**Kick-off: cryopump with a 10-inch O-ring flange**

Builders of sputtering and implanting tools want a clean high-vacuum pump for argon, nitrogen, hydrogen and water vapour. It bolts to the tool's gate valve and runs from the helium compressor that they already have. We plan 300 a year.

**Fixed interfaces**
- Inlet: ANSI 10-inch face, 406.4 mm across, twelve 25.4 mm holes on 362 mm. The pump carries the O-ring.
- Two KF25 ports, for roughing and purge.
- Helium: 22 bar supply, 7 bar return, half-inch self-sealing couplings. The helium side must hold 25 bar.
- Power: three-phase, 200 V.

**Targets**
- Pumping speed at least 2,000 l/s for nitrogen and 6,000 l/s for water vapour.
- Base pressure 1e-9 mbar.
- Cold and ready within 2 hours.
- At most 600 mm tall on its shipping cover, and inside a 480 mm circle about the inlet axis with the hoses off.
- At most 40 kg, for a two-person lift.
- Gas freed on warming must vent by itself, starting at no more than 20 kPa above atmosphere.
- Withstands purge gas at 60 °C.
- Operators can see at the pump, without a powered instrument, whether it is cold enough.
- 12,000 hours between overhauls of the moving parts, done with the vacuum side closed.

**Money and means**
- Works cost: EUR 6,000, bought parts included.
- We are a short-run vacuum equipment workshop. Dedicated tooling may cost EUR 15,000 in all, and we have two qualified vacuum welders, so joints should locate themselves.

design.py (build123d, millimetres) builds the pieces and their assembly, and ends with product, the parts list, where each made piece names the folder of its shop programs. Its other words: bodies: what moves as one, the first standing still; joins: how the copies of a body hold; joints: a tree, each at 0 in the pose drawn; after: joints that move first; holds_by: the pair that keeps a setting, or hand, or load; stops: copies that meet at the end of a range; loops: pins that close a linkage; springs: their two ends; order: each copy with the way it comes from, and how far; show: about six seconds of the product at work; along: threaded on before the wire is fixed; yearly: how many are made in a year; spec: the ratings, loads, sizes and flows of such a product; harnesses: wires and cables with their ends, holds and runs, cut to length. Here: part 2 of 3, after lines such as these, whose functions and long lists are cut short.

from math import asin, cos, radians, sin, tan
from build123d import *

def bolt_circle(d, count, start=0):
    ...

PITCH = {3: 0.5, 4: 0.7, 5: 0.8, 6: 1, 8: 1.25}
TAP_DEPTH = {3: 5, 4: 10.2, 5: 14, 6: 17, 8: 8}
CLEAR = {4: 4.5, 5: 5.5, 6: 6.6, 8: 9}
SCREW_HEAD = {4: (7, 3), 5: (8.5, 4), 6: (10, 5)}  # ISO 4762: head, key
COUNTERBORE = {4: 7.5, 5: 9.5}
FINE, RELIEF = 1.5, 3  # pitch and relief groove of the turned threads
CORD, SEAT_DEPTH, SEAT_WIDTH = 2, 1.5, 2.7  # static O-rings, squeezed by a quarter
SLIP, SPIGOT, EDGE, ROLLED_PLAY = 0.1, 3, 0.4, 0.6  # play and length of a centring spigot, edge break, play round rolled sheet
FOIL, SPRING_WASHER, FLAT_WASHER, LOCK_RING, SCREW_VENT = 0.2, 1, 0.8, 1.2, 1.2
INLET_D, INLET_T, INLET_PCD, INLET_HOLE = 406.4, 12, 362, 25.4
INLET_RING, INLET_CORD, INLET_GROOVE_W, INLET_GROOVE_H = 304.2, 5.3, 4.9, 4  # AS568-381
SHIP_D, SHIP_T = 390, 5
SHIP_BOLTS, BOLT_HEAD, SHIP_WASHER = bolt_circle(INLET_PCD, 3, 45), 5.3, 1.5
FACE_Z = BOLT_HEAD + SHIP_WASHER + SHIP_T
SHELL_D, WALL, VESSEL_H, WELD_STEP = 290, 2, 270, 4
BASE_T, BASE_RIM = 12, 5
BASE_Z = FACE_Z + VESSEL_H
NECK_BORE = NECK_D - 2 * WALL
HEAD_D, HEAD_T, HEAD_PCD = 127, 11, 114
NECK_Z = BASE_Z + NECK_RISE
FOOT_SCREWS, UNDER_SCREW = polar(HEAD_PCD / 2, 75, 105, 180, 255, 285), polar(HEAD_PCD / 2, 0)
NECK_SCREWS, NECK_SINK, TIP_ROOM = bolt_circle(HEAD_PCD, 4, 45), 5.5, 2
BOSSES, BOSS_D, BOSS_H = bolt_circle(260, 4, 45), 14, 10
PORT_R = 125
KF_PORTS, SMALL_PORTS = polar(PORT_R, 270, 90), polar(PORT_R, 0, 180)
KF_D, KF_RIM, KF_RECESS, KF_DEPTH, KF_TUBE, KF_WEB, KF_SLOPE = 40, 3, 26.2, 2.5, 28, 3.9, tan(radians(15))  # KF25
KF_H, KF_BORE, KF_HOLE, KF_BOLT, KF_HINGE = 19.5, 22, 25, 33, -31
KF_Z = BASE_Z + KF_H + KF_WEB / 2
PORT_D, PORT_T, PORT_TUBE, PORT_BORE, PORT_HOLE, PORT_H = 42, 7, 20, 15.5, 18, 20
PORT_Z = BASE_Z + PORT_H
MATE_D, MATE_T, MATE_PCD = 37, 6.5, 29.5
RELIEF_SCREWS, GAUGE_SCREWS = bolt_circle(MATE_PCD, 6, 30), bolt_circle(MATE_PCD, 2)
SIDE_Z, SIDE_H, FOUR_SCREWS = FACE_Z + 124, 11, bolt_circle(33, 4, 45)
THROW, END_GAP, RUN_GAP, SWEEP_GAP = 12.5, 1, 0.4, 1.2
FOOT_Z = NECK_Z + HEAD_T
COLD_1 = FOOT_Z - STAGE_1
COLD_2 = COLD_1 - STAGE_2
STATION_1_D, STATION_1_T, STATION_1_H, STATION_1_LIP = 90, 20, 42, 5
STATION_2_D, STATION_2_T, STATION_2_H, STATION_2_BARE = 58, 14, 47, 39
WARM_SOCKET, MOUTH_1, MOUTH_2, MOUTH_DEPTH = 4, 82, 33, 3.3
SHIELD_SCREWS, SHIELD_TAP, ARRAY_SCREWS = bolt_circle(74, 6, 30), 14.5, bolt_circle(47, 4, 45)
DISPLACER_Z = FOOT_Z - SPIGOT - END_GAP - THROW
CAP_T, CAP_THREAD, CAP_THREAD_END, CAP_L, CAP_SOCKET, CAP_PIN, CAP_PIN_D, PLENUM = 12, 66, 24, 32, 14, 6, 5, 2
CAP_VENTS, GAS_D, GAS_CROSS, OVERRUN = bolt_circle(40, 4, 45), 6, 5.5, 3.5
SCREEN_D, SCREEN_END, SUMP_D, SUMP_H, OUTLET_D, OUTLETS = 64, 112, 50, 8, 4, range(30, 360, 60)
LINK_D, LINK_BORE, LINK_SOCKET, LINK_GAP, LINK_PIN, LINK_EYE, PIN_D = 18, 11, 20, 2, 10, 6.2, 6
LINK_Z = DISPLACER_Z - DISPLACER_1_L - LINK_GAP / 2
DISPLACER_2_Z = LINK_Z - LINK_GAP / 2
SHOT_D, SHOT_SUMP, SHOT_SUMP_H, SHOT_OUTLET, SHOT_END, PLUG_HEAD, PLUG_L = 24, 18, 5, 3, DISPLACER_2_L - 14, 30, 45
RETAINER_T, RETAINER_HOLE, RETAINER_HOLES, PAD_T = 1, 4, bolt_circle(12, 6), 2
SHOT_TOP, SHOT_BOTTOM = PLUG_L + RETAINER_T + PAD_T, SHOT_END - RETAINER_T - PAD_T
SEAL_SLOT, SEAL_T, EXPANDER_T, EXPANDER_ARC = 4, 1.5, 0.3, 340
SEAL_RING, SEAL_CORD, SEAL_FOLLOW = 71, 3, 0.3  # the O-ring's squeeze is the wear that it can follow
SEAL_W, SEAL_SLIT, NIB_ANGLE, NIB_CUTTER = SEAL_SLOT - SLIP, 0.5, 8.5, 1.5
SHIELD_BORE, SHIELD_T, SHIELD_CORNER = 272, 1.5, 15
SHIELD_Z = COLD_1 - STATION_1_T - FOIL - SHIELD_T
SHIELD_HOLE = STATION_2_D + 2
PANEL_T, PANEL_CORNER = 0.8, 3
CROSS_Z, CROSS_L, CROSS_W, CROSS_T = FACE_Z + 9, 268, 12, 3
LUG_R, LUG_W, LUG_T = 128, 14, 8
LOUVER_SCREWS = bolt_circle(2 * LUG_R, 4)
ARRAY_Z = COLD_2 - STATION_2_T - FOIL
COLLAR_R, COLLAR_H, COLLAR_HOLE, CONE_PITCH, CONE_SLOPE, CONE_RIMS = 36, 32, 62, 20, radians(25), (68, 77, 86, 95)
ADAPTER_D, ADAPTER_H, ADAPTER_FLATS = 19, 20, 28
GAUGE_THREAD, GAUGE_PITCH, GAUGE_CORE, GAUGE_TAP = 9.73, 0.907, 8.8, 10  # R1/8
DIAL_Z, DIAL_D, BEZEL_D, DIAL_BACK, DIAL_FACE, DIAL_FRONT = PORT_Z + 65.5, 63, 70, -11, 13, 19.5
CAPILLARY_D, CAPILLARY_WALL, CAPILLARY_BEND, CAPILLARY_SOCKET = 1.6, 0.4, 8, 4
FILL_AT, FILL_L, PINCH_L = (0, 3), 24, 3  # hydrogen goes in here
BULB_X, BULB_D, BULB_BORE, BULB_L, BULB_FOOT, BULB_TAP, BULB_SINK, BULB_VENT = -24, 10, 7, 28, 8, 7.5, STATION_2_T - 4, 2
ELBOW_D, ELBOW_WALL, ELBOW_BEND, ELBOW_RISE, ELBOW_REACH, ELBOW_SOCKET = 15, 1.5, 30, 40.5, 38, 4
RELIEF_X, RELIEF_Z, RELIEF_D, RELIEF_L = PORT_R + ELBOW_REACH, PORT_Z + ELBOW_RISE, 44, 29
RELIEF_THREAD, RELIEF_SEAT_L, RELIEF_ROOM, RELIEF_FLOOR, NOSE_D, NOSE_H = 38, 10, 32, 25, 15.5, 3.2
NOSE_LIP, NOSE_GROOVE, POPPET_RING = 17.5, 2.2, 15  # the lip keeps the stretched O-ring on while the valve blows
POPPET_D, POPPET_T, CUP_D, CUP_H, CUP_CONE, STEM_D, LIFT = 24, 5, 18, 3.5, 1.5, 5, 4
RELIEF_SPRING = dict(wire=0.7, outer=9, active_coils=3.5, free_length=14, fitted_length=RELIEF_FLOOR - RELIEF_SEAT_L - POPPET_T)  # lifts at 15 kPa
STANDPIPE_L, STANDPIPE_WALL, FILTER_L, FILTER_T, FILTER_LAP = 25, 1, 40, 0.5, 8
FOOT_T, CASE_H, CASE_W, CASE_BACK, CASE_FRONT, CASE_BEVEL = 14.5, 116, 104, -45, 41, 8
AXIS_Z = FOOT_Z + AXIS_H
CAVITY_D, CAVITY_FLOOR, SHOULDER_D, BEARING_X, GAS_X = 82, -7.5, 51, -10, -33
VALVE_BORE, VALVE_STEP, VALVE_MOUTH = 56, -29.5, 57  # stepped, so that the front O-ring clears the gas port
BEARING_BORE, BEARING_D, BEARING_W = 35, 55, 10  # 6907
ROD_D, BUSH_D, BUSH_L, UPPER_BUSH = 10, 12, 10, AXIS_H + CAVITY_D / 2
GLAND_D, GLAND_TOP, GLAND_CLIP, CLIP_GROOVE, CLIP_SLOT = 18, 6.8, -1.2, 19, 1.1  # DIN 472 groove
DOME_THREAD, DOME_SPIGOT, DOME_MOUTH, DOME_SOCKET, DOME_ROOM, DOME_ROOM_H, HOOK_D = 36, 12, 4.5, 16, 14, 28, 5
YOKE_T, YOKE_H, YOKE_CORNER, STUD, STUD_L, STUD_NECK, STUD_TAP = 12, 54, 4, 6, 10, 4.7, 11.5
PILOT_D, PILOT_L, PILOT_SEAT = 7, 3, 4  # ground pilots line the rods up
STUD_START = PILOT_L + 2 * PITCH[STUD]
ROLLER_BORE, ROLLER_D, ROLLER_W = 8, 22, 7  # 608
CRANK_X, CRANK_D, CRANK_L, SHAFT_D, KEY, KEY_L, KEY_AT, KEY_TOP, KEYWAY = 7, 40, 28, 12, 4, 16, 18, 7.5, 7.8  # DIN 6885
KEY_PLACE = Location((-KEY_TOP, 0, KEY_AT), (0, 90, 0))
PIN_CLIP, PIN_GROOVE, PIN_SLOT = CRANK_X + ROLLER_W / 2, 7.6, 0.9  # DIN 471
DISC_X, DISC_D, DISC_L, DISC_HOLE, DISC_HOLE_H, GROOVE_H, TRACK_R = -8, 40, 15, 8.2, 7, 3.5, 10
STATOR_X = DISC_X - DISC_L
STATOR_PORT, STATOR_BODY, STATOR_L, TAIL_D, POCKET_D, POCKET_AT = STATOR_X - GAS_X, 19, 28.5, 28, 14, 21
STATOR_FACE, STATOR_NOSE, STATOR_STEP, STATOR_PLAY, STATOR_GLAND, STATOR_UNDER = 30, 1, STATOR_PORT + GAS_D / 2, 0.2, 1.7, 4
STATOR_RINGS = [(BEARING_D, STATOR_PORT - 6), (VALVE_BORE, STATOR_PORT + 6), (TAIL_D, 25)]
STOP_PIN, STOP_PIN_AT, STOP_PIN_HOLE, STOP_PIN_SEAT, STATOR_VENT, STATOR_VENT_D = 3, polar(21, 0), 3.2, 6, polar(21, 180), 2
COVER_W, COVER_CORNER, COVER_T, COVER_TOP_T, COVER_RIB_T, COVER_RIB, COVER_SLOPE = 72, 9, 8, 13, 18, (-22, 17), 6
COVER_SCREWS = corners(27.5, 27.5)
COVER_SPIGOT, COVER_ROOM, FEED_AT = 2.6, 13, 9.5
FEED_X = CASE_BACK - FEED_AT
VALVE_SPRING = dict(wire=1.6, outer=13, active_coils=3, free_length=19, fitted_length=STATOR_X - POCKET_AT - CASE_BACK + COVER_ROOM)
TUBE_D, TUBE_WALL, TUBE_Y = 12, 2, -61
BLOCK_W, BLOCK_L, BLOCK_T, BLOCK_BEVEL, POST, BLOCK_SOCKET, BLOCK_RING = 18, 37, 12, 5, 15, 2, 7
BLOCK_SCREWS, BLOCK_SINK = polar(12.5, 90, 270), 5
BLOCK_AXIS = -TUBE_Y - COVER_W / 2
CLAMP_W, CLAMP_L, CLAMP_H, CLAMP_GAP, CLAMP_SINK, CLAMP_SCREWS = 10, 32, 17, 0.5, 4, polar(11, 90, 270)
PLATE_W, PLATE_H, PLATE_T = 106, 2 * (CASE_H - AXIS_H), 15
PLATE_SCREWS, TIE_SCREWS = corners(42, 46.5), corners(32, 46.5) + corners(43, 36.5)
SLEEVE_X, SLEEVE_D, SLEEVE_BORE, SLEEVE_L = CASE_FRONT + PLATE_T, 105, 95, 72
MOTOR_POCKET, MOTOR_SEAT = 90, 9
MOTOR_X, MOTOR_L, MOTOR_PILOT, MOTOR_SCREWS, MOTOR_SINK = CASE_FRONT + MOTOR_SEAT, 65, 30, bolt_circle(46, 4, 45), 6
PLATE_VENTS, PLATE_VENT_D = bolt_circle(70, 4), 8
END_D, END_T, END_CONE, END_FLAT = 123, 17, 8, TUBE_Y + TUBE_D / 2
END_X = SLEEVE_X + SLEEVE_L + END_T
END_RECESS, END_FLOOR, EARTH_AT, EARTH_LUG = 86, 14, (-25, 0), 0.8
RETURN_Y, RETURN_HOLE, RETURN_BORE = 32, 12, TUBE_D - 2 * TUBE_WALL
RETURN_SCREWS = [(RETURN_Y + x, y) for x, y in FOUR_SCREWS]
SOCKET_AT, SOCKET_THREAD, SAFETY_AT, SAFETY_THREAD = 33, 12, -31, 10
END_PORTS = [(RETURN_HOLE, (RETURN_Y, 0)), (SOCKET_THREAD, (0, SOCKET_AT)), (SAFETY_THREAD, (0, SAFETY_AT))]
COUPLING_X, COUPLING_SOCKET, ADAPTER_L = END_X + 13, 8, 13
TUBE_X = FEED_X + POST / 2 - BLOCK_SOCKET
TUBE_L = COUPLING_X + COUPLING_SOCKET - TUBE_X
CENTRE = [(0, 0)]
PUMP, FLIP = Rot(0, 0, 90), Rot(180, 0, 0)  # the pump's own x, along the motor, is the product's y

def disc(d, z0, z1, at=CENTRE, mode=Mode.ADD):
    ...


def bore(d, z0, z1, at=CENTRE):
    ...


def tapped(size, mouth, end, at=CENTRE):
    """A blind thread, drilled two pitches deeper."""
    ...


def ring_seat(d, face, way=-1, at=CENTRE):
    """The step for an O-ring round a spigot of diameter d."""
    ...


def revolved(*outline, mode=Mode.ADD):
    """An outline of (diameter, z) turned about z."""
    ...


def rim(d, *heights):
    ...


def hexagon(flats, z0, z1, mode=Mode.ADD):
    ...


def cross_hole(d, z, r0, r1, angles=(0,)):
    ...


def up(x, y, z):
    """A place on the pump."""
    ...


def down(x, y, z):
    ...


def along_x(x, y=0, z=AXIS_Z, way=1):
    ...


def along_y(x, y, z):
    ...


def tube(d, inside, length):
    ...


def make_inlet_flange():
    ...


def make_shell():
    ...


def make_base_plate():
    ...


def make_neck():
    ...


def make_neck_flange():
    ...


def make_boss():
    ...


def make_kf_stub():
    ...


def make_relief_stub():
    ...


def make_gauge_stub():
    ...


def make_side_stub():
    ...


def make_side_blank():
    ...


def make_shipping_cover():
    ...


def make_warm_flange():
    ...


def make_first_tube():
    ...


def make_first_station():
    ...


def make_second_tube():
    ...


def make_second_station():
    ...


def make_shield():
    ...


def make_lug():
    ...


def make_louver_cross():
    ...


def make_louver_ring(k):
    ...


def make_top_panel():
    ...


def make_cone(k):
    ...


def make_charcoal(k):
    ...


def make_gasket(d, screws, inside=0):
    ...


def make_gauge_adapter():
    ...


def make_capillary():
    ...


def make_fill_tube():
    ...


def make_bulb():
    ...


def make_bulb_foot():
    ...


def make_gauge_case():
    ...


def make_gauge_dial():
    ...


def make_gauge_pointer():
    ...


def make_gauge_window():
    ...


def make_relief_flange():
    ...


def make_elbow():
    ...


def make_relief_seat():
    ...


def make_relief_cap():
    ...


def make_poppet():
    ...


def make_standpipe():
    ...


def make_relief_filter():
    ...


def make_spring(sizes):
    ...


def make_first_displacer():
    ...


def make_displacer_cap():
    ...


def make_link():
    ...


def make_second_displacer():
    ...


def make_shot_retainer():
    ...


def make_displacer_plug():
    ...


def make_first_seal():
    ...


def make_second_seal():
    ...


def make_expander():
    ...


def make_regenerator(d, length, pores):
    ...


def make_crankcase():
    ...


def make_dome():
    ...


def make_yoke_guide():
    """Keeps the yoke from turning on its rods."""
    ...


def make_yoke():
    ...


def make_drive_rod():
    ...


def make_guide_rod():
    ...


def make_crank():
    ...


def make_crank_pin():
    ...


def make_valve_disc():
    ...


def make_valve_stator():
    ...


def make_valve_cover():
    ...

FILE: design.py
def make_motor_plate():
    with BuildPart() as plate:
        with BuildSketch() as flat:
            Rectangle(PLATE_W, PLATE_H)
            chamfer(flat.vertices().group_by(Axis.Y)[-1], CASE_BEVEL + (PLATE_W - CASE_W) / 2)
            chamfer(flat.vertices().group_by(Axis.Y)[0], 3)
        extrude(amount=PLATE_T)
        disc(CAVITY_D - SLIP / 2, -SPIGOT, 0)
        disc(SLEEVE_BORE - SLIP, PLATE_T, PLATE_T + SPIGOT)
        bore(MOTOR_POCKET, MOTOR_SEAT, PLATE_T + SPIGOT)
        bore(MOTOR_PILOT, -SPIGOT, PLATE_T + SPIGOT)
        bore(PLATE_VENT_D, -SPIGOT, PLATE_T + SPIGOT, PLATE_VENTS)
        bore(CLEAR[6], 0, PLATE_T, PLATE_SCREWS)
        bore(CLEAR[5], -SPIGOT, PLATE_T + SPIGOT, MOTOR_SCREWS)
        bore(COUNTERBORE[5], -SPIGOT, MOTOR_SINK - SPIGOT, MOTOR_SCREWS)
        bore(5, 0, PLATE_T, TIE_SCREWS)
    return plate.part


def make_motor_sleeve():
    with BuildPart() as sleeve:
        add(tube(SLEEVE_D, SLEEVE_BORE, SLEEVE_L))
        ring_seat(SLEEVE_BORE, 0, 1)
        ring_seat(SLEEVE_BORE, SLEEVE_L)
    return sleeve.part


def make_motor_cover():
    with BuildPart() as cover:
        revolved((0, -END_T), (SLEEVE_D, -END_T), (END_D, END_CONE - END_T), (END_D, 0), (0, 0))
        chamfer(rim(END_D, 0), EDGE)
        disc(SLEEVE_BORE - SLIP, -END_T - SPIGOT, -END_T)
        bore(END_RECESS, -END_T - SPIGOT, -END_FLOOR)
        split(bisect_by=Plane.YZ.offset(END_FLAT))
        bore(CLEAR[5], -END_T, 0, TIE_SCREWS)
        for d, at in END_PORTS:
            bore(d, -END_FLOOR, 0, [at])
            ring_seat(d, 0, at=[at])
        tapped(4, 0, -TAP_DEPTH[4], RETURN_SCREWS)
        tapped(4, -END_FLOOR, TAP_DEPTH[4] - END_FLOOR, [EARTH_AT])
        with Locations(Location((END_FLAT, 0, -CLAMP_W / 2), (0, 90, 0))):
            tapped(4, 0, TAP_DEPTH[4], CLAMP_SCREWS)
    return cover.part


def make_return_flange():
    top = COUPLING_X + COUPLING_SOCKET - END_X
    with BuildPart() as flange:
        disc(PORT_D, 0, PORT_T)
        chamfer(rim(PORT_D, 0, PORT_T), EDGE)
        disc(RETURN_HOLE - SLIP, -SPIGOT, 0)
        disc(TUBE_D, 0, top)
        bore(RETURN_BORE, -SPIGOT, top)
        bore(CLEAR[4], 0, PORT_T, FOUR_SCREWS)
    return flange.part


def make_supply_tube():
    return tube(TUBE_D, TUBE_D - 2 * TUBE_WALL, TUBE_L)


def make_supply_block():
    with BuildPart() as block:
        with BuildSketch() as flat:
            Rectangle(BLOCK_W, BLOCK_L)
            chamfer(flat.vertices().group_by(Axis.X)[0], BLOCK_BEVEL)
        extrude(amount=BLOCK_T)
        Box(POST, POST, BLOCK_AXIS + POST / 2, align=(Align.CENTER, Align.CENTER, Align.MIN))
        bore(CLEAR[5], 0, BLOCK_T, BLOCK_SCREWS)
        bore(COUNTERBORE[5], BLOCK_T - BLOCK_SINK, BLOCK_T, BLOCK_SCREWS)
        bore(BLOCK_RING, 0, BLOCK_AXIS + OVERRUN)
        ring_seat(BLOCK_RING, 0, 1)
        cross_hole(GAS_D, BLOCK_AXIS, 0, POST)
        cross_hole(TUBE_D + SLIP, BLOCK_AXIS, POST / 2 - BLOCK_SOCKET, POST)
    return block.part


def make_tube_clamp():
    with BuildPart() as clamp:
        with BuildSketch(Plane.YZ):
            with Locations((0, CLAMP_GAP)):
                Rectangle(CLAMP_L, CLAMP_H - CLAMP_GAP, align=(Align.CENTER, Align.MIN))
            SlotCenterToCenter(TUBE_D, TUBE_D, rotation=90, mode=Mode.SUBTRACT)
        extrude(amount=CLAMP_W / 2, both=True)
        bore(CLEAR[4], 0, CLAMP_H, CLAMP_SCREWS)
        bore(COUNTERBORE[4], CLAMP_H - CLAMP_SINK, CLAMP_H, CLAMP_SCREWS)
    return clamp.part


# Bought parts

def make_screw(size, length, vent=0):
    head, key = SCREW_HEAD[size]
    with BuildPart() as screw:
        disc(head, 0, size)
        disc(size, -length, 0)
        chamfer(rim(head, size) + rim(size, -length), size / 10)
        hexagon(key, 0.45 * size, size, Mode.SUBTRACT)
        if vent:
            bore(vent, -length, size)
    return screw.part


def make_set_screw():
    with BuildPart() as screw:
        disc(5, -10, 0)
        chamfer(rim(5, -10), 0.6)
        hexagon(2.5, -3, 0, Mode.SUBTRACT)
    return screw.part


def make_bolt():
    with BuildPart() as bolt:
        hexagon(13, 0, BOLT_HEAD)
        disc(8, -30, 0)
        chamfer(rim(8, -30), 0.6)
    return bolt.part


def make_nut():
    with BuildPart() as nut:
        hexagon(13, 0, 6.8)
        bore(8, 0, 6.8)
    return nut.part


def make_pin(d, length):
    with BuildPart() as pin:
        disc(d, 0, length)  # without the three ridges that grip
        chamfer(rim(d, 0, length), d / 10)
    return pin.part


def make_o_ring(d, cord=CORD):
    with BuildPart() as ring:
        Torus((d + cord) / 2, cord / 2)
    return ring.part


def make_rod_seal():
    with BuildPart() as seal:
        # As fitted, without the spring that spreads its lips
        revolved((ROD_D + 0.3, 0), (GLAND_D - 0.3, 0), (GLAND_D, 3), (GLAND_D, 4), (GLAND_D - 1, 5), (GLAND_D - 2.5, 5),
                 ((GLAND_D + ROD_D) / 2, 2.8), (ROD_D + 2.5, 5), (ROD_D + 1, 5), (ROD_D, 4), (ROD_D, 3))
    return seal.part


def make_circlip(d, inside, thickness, gap):
    with BuildPart() as clip:
        add(tube(d, inside, thickness))  # without its plier lugs
        Box(gap, d, 3 * thickness, align=(Align.CENTER, Align.MAX, Align.CENTER), mode=Mode.SUBTRACT)
    return clip.part


def make_key():
    with BuildPart() as key:
        with BuildSketch():
            SlotOverall(KEY_L, KEY)
        extrude(amount=KEY)
        chamfer(key.faces().sort_by(Axis.Z)[0].edges() + key.faces().sort_by(Axis.Z)[-1].edges(), 0.2)
    return key.part


def make_motor():
    with BuildPart() as motor:
        disc(86, 4, MOTOR_L)
        disc(60, 0, 4)
        disc(MOTOR_PILOT - 0.03, -2, 0)
        bore(SHAFT_D + SLIP, -2, 20)
        bore(5, 0, 12, MOTOR_SCREWS)
    return motor.part


def make_motor_shaft():
    with BuildPart() as shaft:
        disc(SHAFT_D, KEY_AT - KEY_L / 2 - 2, MOTOR_X + 20 - CRANK_X)
        with BuildSketch(Plane(KEY_PLACE)):
            SlotOverall(KEY_L, KEY)
        extrude(amount=KEY, mode=Mode.SUBTRACT)
    return shaft.part


def make_receptacle():
    with BuildPart() as socket:
        disc(SOCKET_THREAD, -END_FLOOR, 0)
        hexagon(19, 0, 3)
        disc(15, 3, 21)
        bore(12, 11, 21)
        disc(1.5, 11, 19, bolt_circle(6, 4, 45))
    return socket.part


def make_helium_relief():
    with BuildPart() as valve:
        disc(SAFETY_THREAD, -END_FLOOR + 2, 0)
        disc(17, 0, 5)
        chamfer(rim(17, 5), 1)
        hexagon(8, 1, 5, Mode.SUBTRACT)
    return valve.part


def make_coupling_adapter():
    with BuildPart() as adapter:
        revolved((0, 0), (15, 0), (21, 5), (0, 5))
        hexagon(22, 5, ADAPTER_L)
        disc(16, ADAPTER_L, ADAPTER_L + 9)
        bore(10, 0, ADAPTER_L + 9)
        bore(TUBE_D + SLIP, 0, COUPLING_SOCKET)
    return adapter.part


def make_coupling():
    with BuildPart() as coupling:
        disc(22, 0, 5)
        hexagon(27, 5, 11)
        disc(25.4, 11, 32)  # 1-20 UNEF
        bore(16, 0, 12)
        bore(10, 0, 24)
        revolved((14, 28), (19, 28), (19, 32), (14, 32), mode=Mode.SUBTRACT)  # round the shut poppet
    return coupling.part


def make_dust_cap():
    with BuildPart() as cap:
        disc(28, 0, 21)
        fillet(rim(28, 21), 1.5)
        bore(25.4, 0, 19.5)
    return cap.part


def make_kf_ring():
    with BuildPart() as ring:
        disc(26, -4, 4)
        disc(KF_TUBE, -KF_WEB / 2, KF_WEB / 2)
        bore(24, -4, 4)
    return ring.part


def make_kf_seal():
    with BuildPart() as seal:
        with BuildSketch(Plane.XZ):
            with Locations((KF_TUBE / 2 + 2.8, 0)):
                RectangleRounded(5.6, KF_WEB, 1.5)
        revolve(axis=Axis.Z)
    return seal.part


def make_kf_blank():
    back = KF_RIM + KF_SLOPE * (KF_D - KF_TUBE) / 2
    with BuildPart() as blank:
        revolved((0, 0), (KF_D, 0), (KF_D, KF_RIM), (KF_TUBE, back), (KF_TUBE, back + 0.5), (0, back + 0.5))
        bore(KF_RECESS, 0, KF_DEPTH)
    return blank.part


def make_kf_clamp_half():
    root, mouth = 4.97 - KF_SLOPE, 4.97 + 4 * KF_SLOPE
    with BuildPart() as half:
        with BuildSketch() as flat:
            Circle(27.5)
            with Locations((2, 0)):
                Rectangle(76, 22)
            fillet(flat.vertices(), 3)
        extrude(amount=8, both=True)
        revolved((0, -8), (32, -8), (32, -mouth), (42, -root), (42, root), (32, mouth), (32, 8), (0, 8), mode=Mode.SUBTRACT)
        with Locations((KF_HINGE, 0, 0)):
            Box(12, 30, 3, mode=Mode.SUBTRACT)
            Box(8, 20, 2.5)  # the hinge link in its slot
        disc(4, -8.5, 8.5, [(KF_HINGE, -6)])  # its rivet
        split(bisect_by=Plane.XZ)
        Box(45, 2, 16, align=(Align.MIN, Align.CENTER, Align.CENTER), mode=Mode.SUBTRACT)  # the gap that the nut closes
        with Locations((KF_BOLT + 2.3, 0, 0)):
            Box(10, 30, 5.4, mode=Mode.SUBTRACT)  # slot of the swing bolt
    return half.part


def make_kf_wing_bolt():
    with BuildPart() as bolt:
        disc(5, -15, 26)
        disc(9, -15, -11)
        revolved((0, 11), (9, 11), (10, 16), (8, 23), (0, 23))
        with BuildSketch(Plane.XZ):
            with Locations((9.5, 23)):
                SlotOverall(17, 8, rotation=40)
            mirror(about=Plane.YZ)
        extrude(amount=1.5, both=True)
    return bolt.part


if __name__ == "__main__":
    m4 = {length: make_screw(4, length) for length in (8, 12, 16, 20)}
    m5 = {length: make_screw(5, length) for length in (12, 16, 20, 25, 30, 100)}
    boss, lug, kf_stub = make_boss(), make_lug(), make_kf_stub()
    lock_ring, spring_washer, foil_washer = tube(7, 4.1, LOCK_RING), tube(9, 4.3, SPRING_WASHER), tube(BULB_D, CLEAR[4], FOIL)

    kf = [up(x, y, KF_Z) * Rot(0, 0, turn) for (x, y), turn in zip(KF_PORTS, (0, 180))]
    side = along_x(SHELL_D / 2 + SIDE_H, 0, SIDE_Z)
    relief_port, gauge_port = up(PORT_R, 0, PORT_Z), up(-PORT_R, 0, PORT_Z)
    relief, dial = along_x(RELIEF_X, 0, RELIEF_Z), along_x(-PORT_R, 0, DIAL_Z, -1)
    louver, top_panel_z = up(0, 0, CROSS_Z + CROSS_T + PANEL_T), ARRAY_Z - PANEL_T - FOIL
    cones = [up(0, 0, ARRAY_Z + k * CONE_PITCH) for k in range(len(CONE_RIMS))]
    panel_screws = [down(x, y, SHIELD_Z) for x, y in SHIELD_SCREWS]
    louver_screws = [down(x, y, CROSS_Z) for x, y in LOUVER_SCREWS]
    array_screws = [down(x, y, top_panel_z - PANEL_T) for x, y in ARRAY_SCREWS]
    sensor_screw = down(BULB_X, 0, COLD_2 - STATION_2_T + BULB_SINK)
    crank, crank_pin = along_x(CRANK_X), along_x(CRANK_X, THROW, way=-1)
    plate, end, cover, stator = along_x(CASE_FRONT), along_x(END_X), along_x(CASE_BACK, way=-1), along_x(STATOR_X, way=-1)
    block, clamp = along_y(FEED_X, -COVER_W / 2, AXIS_Z), along_y(END_X - CLAMP_W / 2, END_FLAT, AXIS_Z)
    stator_rings = [stator * Pos(0, 0, z) * make_o_ring(d - STATOR_UNDER) for d, z in STATOR_RINGS]
    couplings = [along_x(COUPLING_X, y) * Rot(0, 0, 30) for y in (TUBE_Y, RETURN_Y)]

    assembly = Compound(children=[
        up(0, 0, FACE_Z) * make_inlet_flange(),  # Inlet flange-1
        up(0, 0, FACE_Z + WELD_STEP) * make_shell(),  # Shell-1
        up(0, 0, BASE_Z) * make_base_plate(),  # Base plate-1
        up(0, 0, BASE_Z - BASE_T + WELD_STEP) * make_neck(),  # Neck-1
        up(0, 0, NECK_Z) * make_neck_flange(),  # Neck flange-1
        *[up(x, y, BASE_Z) * boss for x, y in BOSSES],  # Boss
        *[up(x, y, BASE_Z) * kf_stub for x, y in KF_PORTS],  # KF stub
        *[at * make_kf_ring() for at in kf],  # KF ring
        *[at * make_kf_seal() for at in kf],  # KF seal
        *[at * Pos(0, 0, KF_WEB / 2) * make_kf_blank() for at in kf],  # KF blank
        *[at * Rot(turn, 0, 0) * make_kf_clamp_half() for at in kf for turn in (0, 180)],  # KF clamp
        *[at * Pos(KF_BOLT, 0, 0) * Rot(90, 0, 15) * make_kf_wing_bolt() for at in kf],  # KF wing bolt
        up(PORT_R, 0, BASE_Z) * make_relief_stub(),  # Relief stub-1
        up(-PORT_R, 0, BASE_Z) * make_gauge_stub(),  # Gauge stub-1
        side * Pos(0, 0, -SIDE_H) * make_side_stub(),  # Side stub-1
        side * make_side_blank(),  # Side blank-1
        *[at * Pos(0, 0, -SEAT_DEPTH / 2) * make_o_ring(ELBOW_D) for at in (side, gauge_port, relief_port)],  # Port O-ring
        *[side * Pos(x, y, PORT_T) * m4[12] for x, y in FOUR_SCREWS],  # Side screw
        *[gauge_port * Pos(x, y, MATE_T) * m4[12] for x, y in GAUGE_SCREWS],  # Gauge screw
        *[relief_port * Pos(x, y, MATE_T) * m4[12] for x, y in RELIEF_SCREWS],  # Relief screw
        up(0, 0, FACE_Z + INLET_GROOVE_H / 2) * make_o_ring(INLET_RING, INLET_CORD),  # Inlet O-ring-1
        up(0, 0, FACE_Z - SHIP_T) * make_shipping_cover(),  # Shipping cover-1
        *[down(x, y, BOLT_HEAD) * make_bolt() for x, y in SHIP_BOLTS],  # Shipping bolt
        *[up(x, y, z) * tube(30, 8.4, SHIP_WASHER) for z in (FACE_Z + INLET_T, BOLT_HEAD) for x, y in SHIP_BOLTS],  # Shipping washer
        *[up(x, y, FACE_Z + INLET_T + SHIP_WASHER) * make_nut() for x, y in SHIP_BOLTS],  # Shipping nut

        up(0, 0, NECK_Z - SEAT_DEPTH / 2) * make_o_ring(NECK_BORE),  # Neck O-ring-1
        up(0, 0, NECK_Z) * make_warm_flange(),  # Warm flange-1
        *[up(x, y, FOOT_Z - NECK_SINK) * m5[12] for x, y in NECK_SCREWS],  # Neck screw
        up(0, 0, COLD_1) * make_first_tube(),  # First tube-1
        up(0, 0, COLD_1) * make_first_station(),  # First station-1
        up(0, 0, COLD_2 + STATION_2_BARE) * make_second_tube(),  # Second tube-1
        up(0, 0, COLD_2) * make_second_station(),  # Second station-1

        up(0, 0, SHIELD_Z + SHIELD_T) * make_gasket(STATION_1_D, SHIELD_SCREWS, SHIELD_HOLE),  # Shield foil-1
        down(0, 0, SHIELD_Z) * make_shield(),  # Shield-1
        *[Rot(0, 0, 90 * k) * Pos(LUG_R, 0, CROSS_Z + CROSS_T + FOIL) * lug for k in range(4)],  # Lug
        *[up(x, y, CROSS_Z + CROSS_T) * foil_washer for x, y in LOUVER_SCREWS],  # Louver foil
        up(0, 0, CROSS_Z) * make_louver_cross(),  # Louver cross-1
        louver * make_louver_ring(0),  # Louver ring A-1
        louver * make_louver_ring(1),  # Louver ring B-1
        louver * make_louver_ring(2),  # Louver ring C-1
        louver * make_louver_ring(3),  # Louver ring D-1
        louver * make_louver_ring(4),  # Louver ring E-1
        *[up(0, 0, z) * make_gasket(STATION_2_D, ARRAY_SCREWS) for z in (ARRAY_Z, top_panel_z)],  # Array foil
        up(0, 0, top_panel_z) * make_top_panel(),  # Top panel-1
        cones[0] * make_cone(0),  # Cone A-1
        cones[1] * make_cone(1),  # Cone B-1
        cones[2] * make_cone(2),  # Cone C-1
        cones[3] * make_cone(3),  # Cone D-1
        cones[0] * make_charcoal(0),  # Charcoal A-1
        cones[1] * make_charcoal(1),  # Charcoal B-1
        cones[2] * make_charcoal(2),  # Charcoal C-1
        cones[3] * make_charcoal(3),  # Charcoal D-1
        *[at * spring_washer for at in panel_screws + array_screws],  # Panel washer
        *[at * Pos(0, 0, SPRING_WASHER) * make_screw(4, 16, SCREW_VENT) for at in panel_screws],  # Panel screw
        *[at * Pos(0, 0, SPRING_WASHER) * m4[16] for at in array_screws],  # Array screw
        *[at * tube(9, 4.3, FLAT_WASHER) for at in louver_screws],  # Louver washer
        *[at * Pos(0, 0, FLAT_WASHER) * lock_ring for at in louver_screws],  # Louver lock washer
        *[at * Pos(0, 0, FLAT_WASHER + LOCK_RING) * m4[16] for at in louver_screws],  # Louver screw

        gauge_port * make_gauge_adapter(),  # Gauge adapter-1
        gauge_port * Pos(*FILL_AT, CAPILLARY_SOCKET - SPIGOT) * FLIP * make_fill_tube(),  # Fill tube-1
        dial * make_gauge_case(),  # Gauge case-1
        dial * make_gauge_dial(),  # Gauge dial-1
        dial * make_gauge_pointer(),  # Gauge pointer-1
        dial * make_gauge_window(),  # Gauge window-1
        up(0, 0, 0) * make_capillary(),  # Capillary-1
        up(BULB_X, 0, COLD_2 + BULB_FOOT) * make_bulb(),  # Sensor bulb-1
        up(BULB_X, 0, COLD_2) * make_bulb_foot(),  # Sensor foot-1
        up(BULB_X, 0, COLD_2) * foil_washer,  # Sensor foil-1
        sensor_screw * lock_ring,  # Sensor lock washer-1
        sensor_screw * Pos(0, 0, LOCK_RING) * make_screw(4, 10, SCREW_VENT),  # Sensor screw-1

        down(PORT_R, 0, BASE_Z - BASE_T) * make_standpipe(),  # Standpipe-1
        down(PORT_R, 0, BASE_Z - BASE_T - STANDPIPE_L + FILTER_LAP) * make_relief_filter(),  # Relief filter-1
        relief_port * make_relief_flange(),  # Relief flange-1
        relief_port * make_elbow(),  # Elbow-1
        relief * make_relief_seat(),  # Relief seat-1
        relief * Pos(0, 0, RELIEF_SEAT_L + SEAT_DEPTH / 2) * make_o_ring(POPPET_RING),  # Poppet O-ring-1
        relief * Pos(0, 0, RELIEF_SEAT_L) * make_poppet(),  # Poppet-1
        relief * Pos(0, 0, RELIEF_SEAT_L + POPPET_T) * make_spring(RELIEF_SPRING),  # Relief spring-1
        relief * make_relief_cap(),  # Relief cap-1

        down(0, 0, DISPLACER_Z) * make_first_displacer(),  # First displacer-1
        down(0, 0, DISPLACER_Z) * make_displacer_cap(),  # Displacer cap-1
        down(0, 0, DISPLACER_Z - CAP_L) * make_regenerator(SCREEN_D - SLIP, SCREEN_END - CAP_L, bolt_circle(36, 6)),  # Screen pack-1
        up(0, 0, DISPLACER_Z - CAP_T - SEAL_SLOT / 2) * make_o_ring(SEAL_RING, SEAL_CORD),  # Displacer O-ring-1
        down(0, 0, DISPLACER_Z - CAP_T) * make_first_seal(),  # First seal-1
        along_x(-30, 0, DISPLACER_Z - CAP_PIN) * make_pin(CAP_PIN_D, 60),  # Rod pin-1
        up(0, 0, LINK_Z) * make_link(),  # Link-1
        along_x(-30, 0, LINK_Z + LINK_GAP / 2 + LINK_PIN) * make_pin(PIN_D, 60),  # Upper link pin-1
        along_y(0, 14, DISPLACER_2_Z - LINK_PIN) * make_pin(PIN_D, 28),  # Lower link pin-1
        down(0, 0, DISPLACER_2_Z) * make_second_displacer(),  # Second displacer-1
        *[down(0, 0, DISPLACER_2_Z - z) * make_shot_retainer() for z in (SHOT_BOTTOM + PAD_T, PLUG_L)],  # Shot retainer
        *[down(0, 0, DISPLACER_2_Z - z) * make_regenerator(SHOT_D, PAD_T, CENTRE) for z in (SHOT_BOTTOM, SHOT_TOP - PAD_T)],  # Shot screen
        down(0, 0, DISPLACER_2_Z - SHOT_TOP) * make_regenerator(SHOT_D - SLIP, SHOT_BOTTOM - SHOT_TOP, CENTRE),  # Shot pack-1
        down(0, 0, DISPLACER_2_Z) * make_displacer_plug(),  # Displacer plug-1
        up(0, 0, DISPLACER_2_Z - PLUG_HEAD - SEAL_W) * Rot(0, 0, 180 - EXPANDER_ARC / 2) * make_expander(),  # Expander-1
        *[way(0, 0, DISPLACER_2_Z - PLUG_HEAD - SEAL_W) * make_second_seal() for way in (up, down)],  # Second seal

        up(0, 0, FOOT_Z - SEAT_DEPTH / 2) * make_o_ring(MOUTH_1),  # Foot O-ring-1
        up(0, 0, FOOT_Z) * make_crankcase(),  # Crankcase-1
        *[up(x, y, FOOT_Z + FOOT_T) * m5[25] for x, y in FOOT_SCREWS],  # Foot screw
        down(*UNDER_SCREW[0], NECK_Z - HEAD_T) * tube(10, 5.3, 1),  # Under washer-1
        down(*UNDER_SCREW[0], NECK_Z - HEAD_T - 1) * m5[30],  # Under screw-1
        *[up(0, 0, FOOT_Z + z) * tube(BUSH_D, ROD_D + 0.05, BUSH_L) for z in (GLAND_TOP, UPPER_BUSH)],  # Bush
        down(0, 0, FOOT_Z + GLAND_TOP) * make_rod_seal(),  # Rod seal-1
        up(0, 0, FOOT_Z + GLAND_CLIP + 1) * tube(GLAND_D - 1, ROD_D + 1, 1),  # Gland washer-1
        up(0, 0, FOOT_Z + GLAND_CLIP) * make_circlip(CLIP_GROOVE, 14.8, 1, 5),  # Gland circlip-1
        up(0, 0, FOOT_Z + CASE_H + SEAT_DEPTH / 2) * make_o_ring(DOME_THREAD),  # Dome O-ring-1
        up(0, 0, FOOT_Z + CASE_H) * make_dome(),  # Dome-1
        along_x(CAVITY_FLOOR) * make_yoke_guide(),  # Yoke guide-1
        along_x(0) * make_yoke(),  # Yoke-1
        down(0, 0, AXIS_Z - YOKE_H / 2) * make_drive_rod(),  # Drive rod-1
        up(0, 0, AXIS_Z + YOKE_H / 2) * make_guide_rod(),  # Guide rod-1
        crank * make_crank(),  # Crank-1
        crank * KEY_PLACE * make_key(),  # Key-1
        along_y(CRANK_X + KEY_AT, -KEY_TOP - 10, AXIS_Z) * make_set_screw(),  # Set screw-1
        crank_pin * make_crank_pin(),  # Crank pin-1
        along_x(-ROLLER_W / 2, THROW) * tube(12.5, ROLLER_BORE, ROLLER_W),  # Drive bearing inner-1
        along_x(-ROLLER_W / 2, THROW) * tube(ROLLER_D, 13, ROLLER_W),  # Drive bearing outer-1
        crank_pin * Pos(0, 0, PIN_CLIP) * make_circlip(10.6, PIN_GROOVE, 0.8, 1.8),  # Pin circlip-1

        along_x(BEARING_X, way=-1) * tube(42, BEARING_BORE, BEARING_W),  # Valve bearing inner-1
        along_x(BEARING_X, way=-1) * tube(BEARING_D, 42.4, BEARING_W),  # Valve bearing outer-1
        along_x(DISC_X, way=-1) * make_valve_disc(),  # Valve disc-1
        stator * make_valve_stator(),  # Valve stator-1
        stator_rings[0],  # Stator front O-ring-1
        stator_rings[1],  # Stator O-ring-1
        stator_rings[2],  # Tail O-ring-1
        stator * Pos(0, 0, POCKET_AT) * make_spring(VALVE_SPRING),  # Valve spring-1
        cover * Pos(*STOP_PIN_AT[0], -STOP_PIN_SEAT - COVER_SPIGOT) * make_pin(STOP_PIN, 2 * STOP_PIN_SEAT),  # Stop pin-1
        cover * Pos(0, 0, -SEAT_DEPTH / 2) * make_o_ring(VALVE_MOUTH + 1),  # Cover O-ring-1
        cover * make_valve_cover(),  # Valve cover-1
        *[cover * Pos(x, y, COVER_T) * m5[20] for x, y in COVER_SCREWS],  # Cover screw

        plate * Pos(0, 0, -SEAT_DEPTH / 2) * make_o_ring(CAVITY_D),  # Plate O-ring-1
        plate * make_motor_plate(),  # Motor plate-1
        *[plate * Pos(x, y, PLATE_T) * make_screw(6, 30) for x, y in PLATE_SCREWS],  # Plate screw
        along_x(MOTOR_X) * make_motor(),  # Motor-1
        crank * make_motor_shaft(),  # Motor shaft-1
        *[plate * Pos(x, y, MOTOR_SINK - SPIGOT) * FLIP * m5[16] for x, y in MOTOR_SCREWS],  # Motor screw
        along_x(SLEEVE_X) * make_motor_sleeve(),  # Motor sleeve-1
        *[along_x(SLEEVE_X + x) * make_o_ring(SLEEVE_BORE) for x in (SEAT_DEPTH / 2, SLEEVE_L - SEAT_DEPTH / 2)],  # Sleeve O-ring
        end * make_motor_cover(),  # Motor cover-1
        *[end * Pos(x, y) * m5[100] for x, y in TIE_SCREWS],  # Tie screw
        end * Pos(*EARTH_AT, -END_FLOOR) * FLIP * spring_washer,  # Earth lock washer-1
        end * Pos(*EARTH_AT, -END_FLOOR - SPRING_WASHER - EARTH_LUG) * FLIP * m4[8],  # Earth screw-1
        end * Pos(0, SOCKET_AT) * make_receptacle(),  # Receptacle-1
        end * Pos(0, SAFETY_AT) * make_helium_relief(),  # Helium relief-1
        end * Pos(0, SAFETY_AT, -SEAT_DEPTH / 2) * make_o_ring(SAFETY_THREAD),  # Helium relief O-ring-1
        *[end * Pos(x, y, -SEAT_DEPTH / 2) * make_o_ring(RETURN_HOLE) for x, y in ((0, SOCKET_AT), (RETURN_Y, 0))],  # End O-ring
        end * Pos(RETURN_Y, 0) * make_return_flange(),  # Return flange-1
        *[end * Pos(x, y, PORT_T) * m4[16] for x, y in RETURN_SCREWS],  # Return screw
        block * make_supply_block(),  # Supply block-1
        block * Pos(0, 0, SEAT_DEPTH / 2) * make_o_ring(BLOCK_RING + 1),  # Block O-ring-1
        *[block * Pos(x, y, BLOCK_T - BLOCK_SINK) * m5[16] for x, y in BLOCK_SCREWS],  # Block screw
        along_x(TUBE_X, TUBE_Y) * make_supply_tube(),  # Supply tube-1
        clamp * make_tube_clamp(),  # Tube clamp-1
        *[clamp * Pos(x, y, CLAMP_H - CLAMP_SINK) * m4[20] for x, y in CLAMP_SCREWS],  # Clamp screw
        *[at * make_coupling_adapter() for at in couplings],  # Coupling adapter
        *[at * Pos(0, 0, ADAPTER_L) * make_coupling() for at in couplings],  # Coupling
        *[at * Pos(0, 0, ADAPTER_L + 12.5) * make_dust_cap() for at in couplings],  # Dust cap
    ])

# The product

STAINLESS, ALUMINIUM, COPPER = "stainless steel 304", "aluminium 6061-T6", "copper OFHC"
FILLED_PTFE = "PTFE"
RINGS, CONES = [f"Louver ring {k}" for k in "ABCDE"], "ABCD"
GAUGE = "compound pressure gauge 63, stainless, -1 to 5 bar, R1/8 below"  # reads from vacuum: hydrogen has 0.1 bar absolute at 15 K, 0.9 at 20 K
MOTOR = "synchronous motor 86 x 65, 3 x 200 V, 50 W, 72 rpm, 3 N m, keyed shaft 12"  # round frame for cold heads
VALVE_BEARING = "deep groove ball bearing 6907 shielded, 35 x 55 x 10, 9.5 kN"
KF_RING, KF_CLAMP = "centering ring KF25, stainless with FKM O-ring", "swing clamp for KF25, two hinged halves, wing nut"


def spot(x, y, z):
    """A point or direction of the pump, in the product's frame."""
    return [-y, x, z]


def thread(male, d, pitch, z0, z1, at=(0, 0)):
    return {"male": male, "d": d, "pitch": pitch, "from": [*at, z0], "to": [*at, z1]}


def made(material, finish, *names, **more):
    return {name: {"folder": name.lower().replace(" ", "_"), "material": material, "finish": finish, **more} for name in names}


def bought(what, *names, **more):
    return {name: {"bought": what, **more} for name in names}


def copies(name, last, first=1):
    return [f"{name}-{k}" for k in range(first, last + 1)]


def named(names):
    return [name if name[0] == "@" or name[-1].isdigit() else name + "-1" for name in ([names] if isinstance(names, str) else names)]


def joined(how, to, names):
    return [[name, *named(to), how] for name in named(names)]


def put(names, way=None, travel=30, **more):
    return {"put": named(names), **({"from": way, "travel": travel} if way else {}), **more}


def group(name, *steps):
    return {"group": name, "steps": list(steps)}


X, Y, Z, BACK, FRONT, BELOW = spot(1, 0, 0), spot(0, 1, 0), spot(0, 0, 1), spot(-1, 0, 0), spot(0, -1, 0), spot(0, 0, -1)
O_RINGS = {"Port": ELBOW_D, "Neck": NECK_BORE, "Poppet": POPPET_RING, "Foot": MOUTH_1, "Dome": DOME_THREAD,
           "Stator front": BEARING_D - STATOR_UNDER, "Stator": VALVE_BORE - STATOR_UNDER, "Tail": TAIL_D - STATOR_UNDER, "Cover": VALVE_MOUTH + 1,
           "Plate": CAVITY_D, "Sleeve": SLEEVE_BORE, "Helium relief": SAFETY_THREAD, "End": RETURN_HOLE, "Block": BLOCK_RING + 1}
SCREWS = {"Side": "M4x12", "Gauge": "M4x12", "Relief": "M4x12", "Neck": "M5x12", "Panel": "M4x16 vented", "Array": "M4x16", "Louver": "M4x16",
          "Sensor": "M4x10 vented", "Foot": "M5x25", "Under": "M5x30", "Cover": "M5x20", "Plate": "M6x30", "Motor": "M5x16", "Tie": "M5x100",
          "Earth": "M4x8", "Return": "M4x16", "Block": "M5x16", "Clamp": "M4x20"}
VACUUM_WALL = named(["Inlet flange", "Shell", "Base plate", "Neck", "Neck flange", *copies("KF stub", 2), "Relief stub", "Gauge stub", "Side stub", "Side blank",
                     "Gauge adapter", "Elbow", "Relief seat", "Poppet", "Warm flange", "First tube", "First station", "Second tube", "Second station"])
COLD_PANELS = named(["Shield", "Louver cross", "Top panel", *RINGS, *[f"{name} {k}" for name in ("Cone", "Charcoal") for k in CONES]])

product = {
    "name": "Cryopump, 10-inch inlet",
    "yearly": 300,
    "pieces": {
        **made(STAINLESS, "polished stainless", "Shell", "Neck"),
        **made(STAINLESS, "stainless", "Inlet flange", "Base plate", "Neck flange", "Boss", "KF stub", "Relief stub", "Gauge stub", "Side stub",
               "Side blank", "Warm flange", "First tube", "Second tube", "Gauge adapter", "Standpipe", "Relief flange", "Elbow", "Poppet",
               "Return flange", "Supply block", "Supply tube", "Shot retainer"),
        **made(STAINLESS, "stainless", "Relief spring", "Valve spring"),  # spring-hard wire
        **made(STAINLESS, "stainless", "Capillary", flexible=True),
        **made(STAINLESS, "stainless", "Relief seat", threads=[thread(True, RELIEF_THREAD, FINE, 0, RELIEF_SEAT_L)]),
        **made(STAINLESS, "stainless", "Relief cap", threads=[thread(False, RELIEF_THREAD, FINE, 0, RELIEF_SEAT_L - RELIEF)]),
        **made(COPPER, "copper", "First station", "Second station", "Sensor bulb", "Sensor foot"),
        **made(COPPER, "copper", "Fill tube", set=True),
        **made(COPPER, "nickel", "Shield", inside="matt black"),
        **made(COPPER, "nickel", "Lug", "Louver cross", "Top panel", *RINGS, *[f"Cone {k}" for k in CONES]),
        **made(ALUMINIUM, "aluminium", "Valve cover", "Motor plate", "Motor cover", "Tube clamp", "Shipping cover"),
        **made(ALUMINIUM, "aluminium", "Crankcase", threads=[thread(True, DOME_THREAD, FINE, CASE_H + RELIEF, CASE_H + DOME_SPIGOT)]),
        **made(ALUMINIUM, "aluminium", "Dome", threads=[thread(False, DOME_THREAD, FINE, DOME_MOUTH, DOME_SPIGOT)]),
        **made(ALUMINIUM, "aluminium", "Displacer cap", threads=[thread(True, CAP_THREAD, FINE, CAP_T + RELIEF, CAP_THREAD_END)]),
        **made(ALUMINIUM, "dark grey anodised aluminium", "Valve disc", "Link"),
        **made("phenolic laminate", "#9a5a2a plastic", "First displacer", threads=[thread(False, CAP_THREAD, FINE, CAP_T, CAP_THREAD_END)]),
        **made("phenolic laminate", "#9a5a2a plastic", "Second displacer", "Displacer plug"),
        **made(FILLED_PTFE, "#6b5236 plastic", "First seal", "Second seal", flexible=True),
        **made("PEEK", "#b8a888 plastic", "Valve stator", "Yoke guide"),  # a PTFE-filled bearing grade
        **made("stainless spring steel 301", "stainless", "Expander", flexible=True),  # rolled to 30 outside, drawn as fitted at 27: it follows the seals' wear
        **made("case-hardening steel 16MnCr5", "steel", "Yoke",
               threads=[{"male": False, "d": STUD, "pitch": 1, "from": [0, s * (YOKE_H / 2 - PILOT_SEAT), 0], "to": [0, s * (YOKE_H / 2 - STUD_TAP), 0]} for s in (1, -1)]),
        **made("hardened shaft steel", "ground steel", "Drive rod", "Guide rod", threads=[thread(True, STUD, 1, -STUD_START, -STUD_L)]),
        **made("alloy steel 42CrMo4", "steel", "Crank", "Crank pin"),
        **made("structural steel S355", "#38363a paint", "Motor sleeve"),
        **{f"{name} screw": {"bought": f"ISO4762 {size}", "material": "stainless steel A4-80", "finish": "stainless"} for name, size in SCREWS.items()},
        **{f"{name} O-ring": {"bought": f"ORING {d:g}x{CORD}", "material": "rubber FKM"} for name, d in O_RINGS.items()},
        **bought(f"ORING {INLET_RING}x{INLET_CORD}", "Inlet O-ring", material="rubber FKM"),
        **bought(f"ORING {SEAL_RING}x{SEAL_CORD}", "Displacer O-ring", material="rubber FKM"),
        **bought("ISO4017 M8x30", "Shipping bolt"),
        # The nuts are only finger tight: the cover lies on the inlet O-ring, which is drawn as a gate valve squeezes it
        **bought("ISO4032 M8", "Shipping nut", finish="yellow zinc steel"),
        **bought("large or penny washer M8, 30 x 1.5, zinc steel", "Shipping washer", material="mild steel", finish="zinc steel", grams=7.7),
        **bought("ISO7089 M5", "Under washer", finish="stainless"),
        **bought("ISO7089 M4", "Louver washer", material=STAINLESS, finish="stainless"),
        **bought("conical spring washer DIN 6796 M4, stainless, pressed flat", "Panel washer", "Earth lock washer", material=STAINLESS, finish="stainless", grams=0.3),
        **bought("spring lock washer M4, DIN 7980, 4.1 x 7 x 1.2, stainless", "Sensor lock washer", "Louver lock washer", material=STAINLESS, finish="stainless", grams=0.2),
        **bought("ISO4026 M5x10", "Set screw"),
        **bought("grooved pin ISO 8740 5 x 60, stainless", "Rod pin", material=STAINLESS, finish="stainless", grams=9),
        **bought("half-length grooved pin ISO 8745 6 x 60, stainless", "Upper link pin", material=STAINLESS, finish="stainless", grams=13),
        **bought("half-length grooved pin ISO 8745 6 x 28, stainless", "Lower link pin", material=STAINLESS, finish="stainless", grams=6),
        **bought("half-length grooved pin ISO 8745 3 x 12, stainless", "Stop pin", material=STAINLESS, finish="stainless", grams=0.7),
        **bought("parallel key DIN6885 A 4 x 4 x 16, steel C45", "Key", material="steel C45", finish="steel", grams=2),
        **bought("BEARING 608", "Drive bearing inner", "Drive bearing outer"),
        **bought(VALVE_BEARING, "Valve bearing inner", "Valve bearing outer", material="bearing steel", finish="ground steel", grams=37),
        **bought("wrapped composite bush 10 x 12 x 10", "Bush", material="mild steel strip with sintered bronze and PTFE lining", finish="tin-plated steel", grams=2.6),
        **bought("spring-energised PTFE rod seal 10 x 18 x 5, u-cup, runs dry", "Rod seal", material="PTFE", finish="black plastic", grams=1.4),
        **bought("shim ring 11 x 17 x 1, steel, DIN 988", "Gland washer", material="steel", finish="steel", grams=1),
        **bought("inverted bore circlip JV 18 x 1, groove 19 x 1.1", "Gland circlip", material="spring steel", finish="blackened steel", grams=0.8, flexible=True),
        **bought("shaft circlip DIN 471 8 x 0.8, groove 7.6 x 0.9", "Pin circlip", material="spring steel", finish="blackened steel", grams=0.2, flexible=True),
        **bought("indium foil gasket 90 x 0.2", "Shield foil", material="indium", finish="tin", grams=7),
        **bought("indium foil gasket 58 x 0.2", "Array foil", material="indium", finish="tin", grams=4),
        **bought("indium foil washer 10 x 0.2", "Louver foil", "Sensor foil", material="indium", finish="tin", grams=0.1),
        **{f"Charcoal {k}": {"bought": f"activated charcoal granules 2 mm, bedded in epoxy resin, {grams} g", "material": "charcoal in epoxy resin", "finish": "matt black", "grams": grams}
           for k, grams in zip(CONES, (7, 11, 15, 20))},
        **bought("phosphor bronze screen discs 64, 200 mesh, stack of 80 mm", "Screen pack", material="phosphor bronze", finish="bronze", grams=780),
        **bought("lead shot 0.23 mm, 230 g", "Shot pack", material="lead", finish="grey", grams=230),
        **bought("phosphor bronze screen discs 24, 200 mesh, with a felt pad, stack of 2 mm", "Shot screen", material="phosphor bronze", finish="bronze", grams=2),
        **bought("wire mesh thimble 18 x 40, 60 mesh, closed end, stainless", "Relief filter", material=STAINLESS, finish="stainless", grams=3),
        **bought(KF_RING, "KF ring", material=STAINLESS, finish="stainless", grams=7.6),
        **bought(KF_RING, "KF seal", material="rubber FKM", finish="black rubber", grams=3.8),  # a cord of 5, drawn squeezed
        **bought("KF blank flange KF25, stainless", "KF blank", material=STAINLESS, finish="stainless", grams=42),
        **bought(KF_CLAMP, "KF clamp", material="aluminium", finish="aluminium", grams=52),
        **bought(KF_CLAMP, "KF wing bolt", material="zinc steel", finish="zinc steel", grams=14),
        **bought(GAUGE, "Gauge case", material=STAINLESS, finish="stainless", grams=130,
                 threads=[{"male": True, "d": GAUGE_THREAD, "pitch": GAUGE_PITCH, "from": [0, PORT_Z + ADAPTER_H + 3 - DIAL_Z, 0], "to": [0, PORT_Z + ADAPTER_H - 8 - DIAL_Z, 0]}]),
        **bought(GAUGE, "Gauge dial", material="aluminium", finish="white paint", grams=4),
        **bought(GAUGE, "Gauge pointer", material="aluminium", finish="black paint", grams=0.3),
        **bought(GAUGE, "Gauge window", material="glass", finish="clear", grams=14),
        **bought(MOTOR, "Motor", material="steel", finish="black paint", grams=1900, threads=[thread(False, 5, PITCH[5], 0, 12, at) for at in MOTOR_SCREWS]),
        **bought(MOTOR, "Motor shaft", material="steel", finish="ground steel", grams=60),
        **bought("hermetic receptacle, 4 pins, 250 V 5 A, M12 x 1, solder cups", "Receptacle", material="steel", finish="#6b6238 paint", grams=25,
                 threads=[thread(True, SOCKET_THREAD, 1, 0, -END_FLOOR)]),
        **bought("relief valve cartridge M10 x 1, 25 bar", "Helium relief", material=STAINLESS, finish="stainless", grams=14,
                 threads=[thread(True, SAFETY_THREAD, 1, 0, 2 - END_FLOOR)]),
        # Adapter and coupling are sold with an O-ring between them, which is not drawn
        **bought("tube adapter 12 mm for self-sealing coupling", "Coupling adapter", material=STAINLESS, finish="stainless", grams=30,
                 threads=[thread(True, 16, FINE, ADAPTER_L, ADAPTER_L + 9)]),
        **bought("self-sealing helium coupling 1/2 inch, male half", "Coupling", material="steel", finish="zinc steel", grams=85,
                 threads=[thread(False, 16, FINE, 0, 12), thread(True, 25.4, 1.27, 11, 32)]),
        **bought("dust cap 1-20 UNEF", "Dust cap", material="LDPE", finish="#a9ad78 plastic", grams=3, threads=[thread(False, 25.4, 1.27, 0, 19.5)]),
    },
    "bodies": {
        "frame": ["Inlet flange-1"],  # also the valve stator, which floats on its spring as the faces wear
        "crank": named(["Motor shaft", "Key", "Crank", "Set screw", "Crank pin", "Drive bearing inner", "Pin circlip"]),
        "roller": ["Drive bearing outer-1"],
        # The second displacer swivels a little on the crossed pins of the link, to find its own bore
        "displacers": named(["Yoke", "Guide rod", "Drive rod", "Rod pin", "Displacer cap", "First displacer", "Screen pack", "Displacer O-ring", "First seal",
                             "Link", "Upper link pin", "Lower link pin", "Second displacer", "Shot pack", "Displacer plug", "Expander",
                             *copies("Second seal", 2), *copies("Shot retainer", 2), *copies("Shot screen", 2)]),
        "valve": named(["Valve disc", "Valve bearing inner"]),
        "poppet": ["Poppet-1"],
        "pointer": ["Gauge pointer-1"],
    },
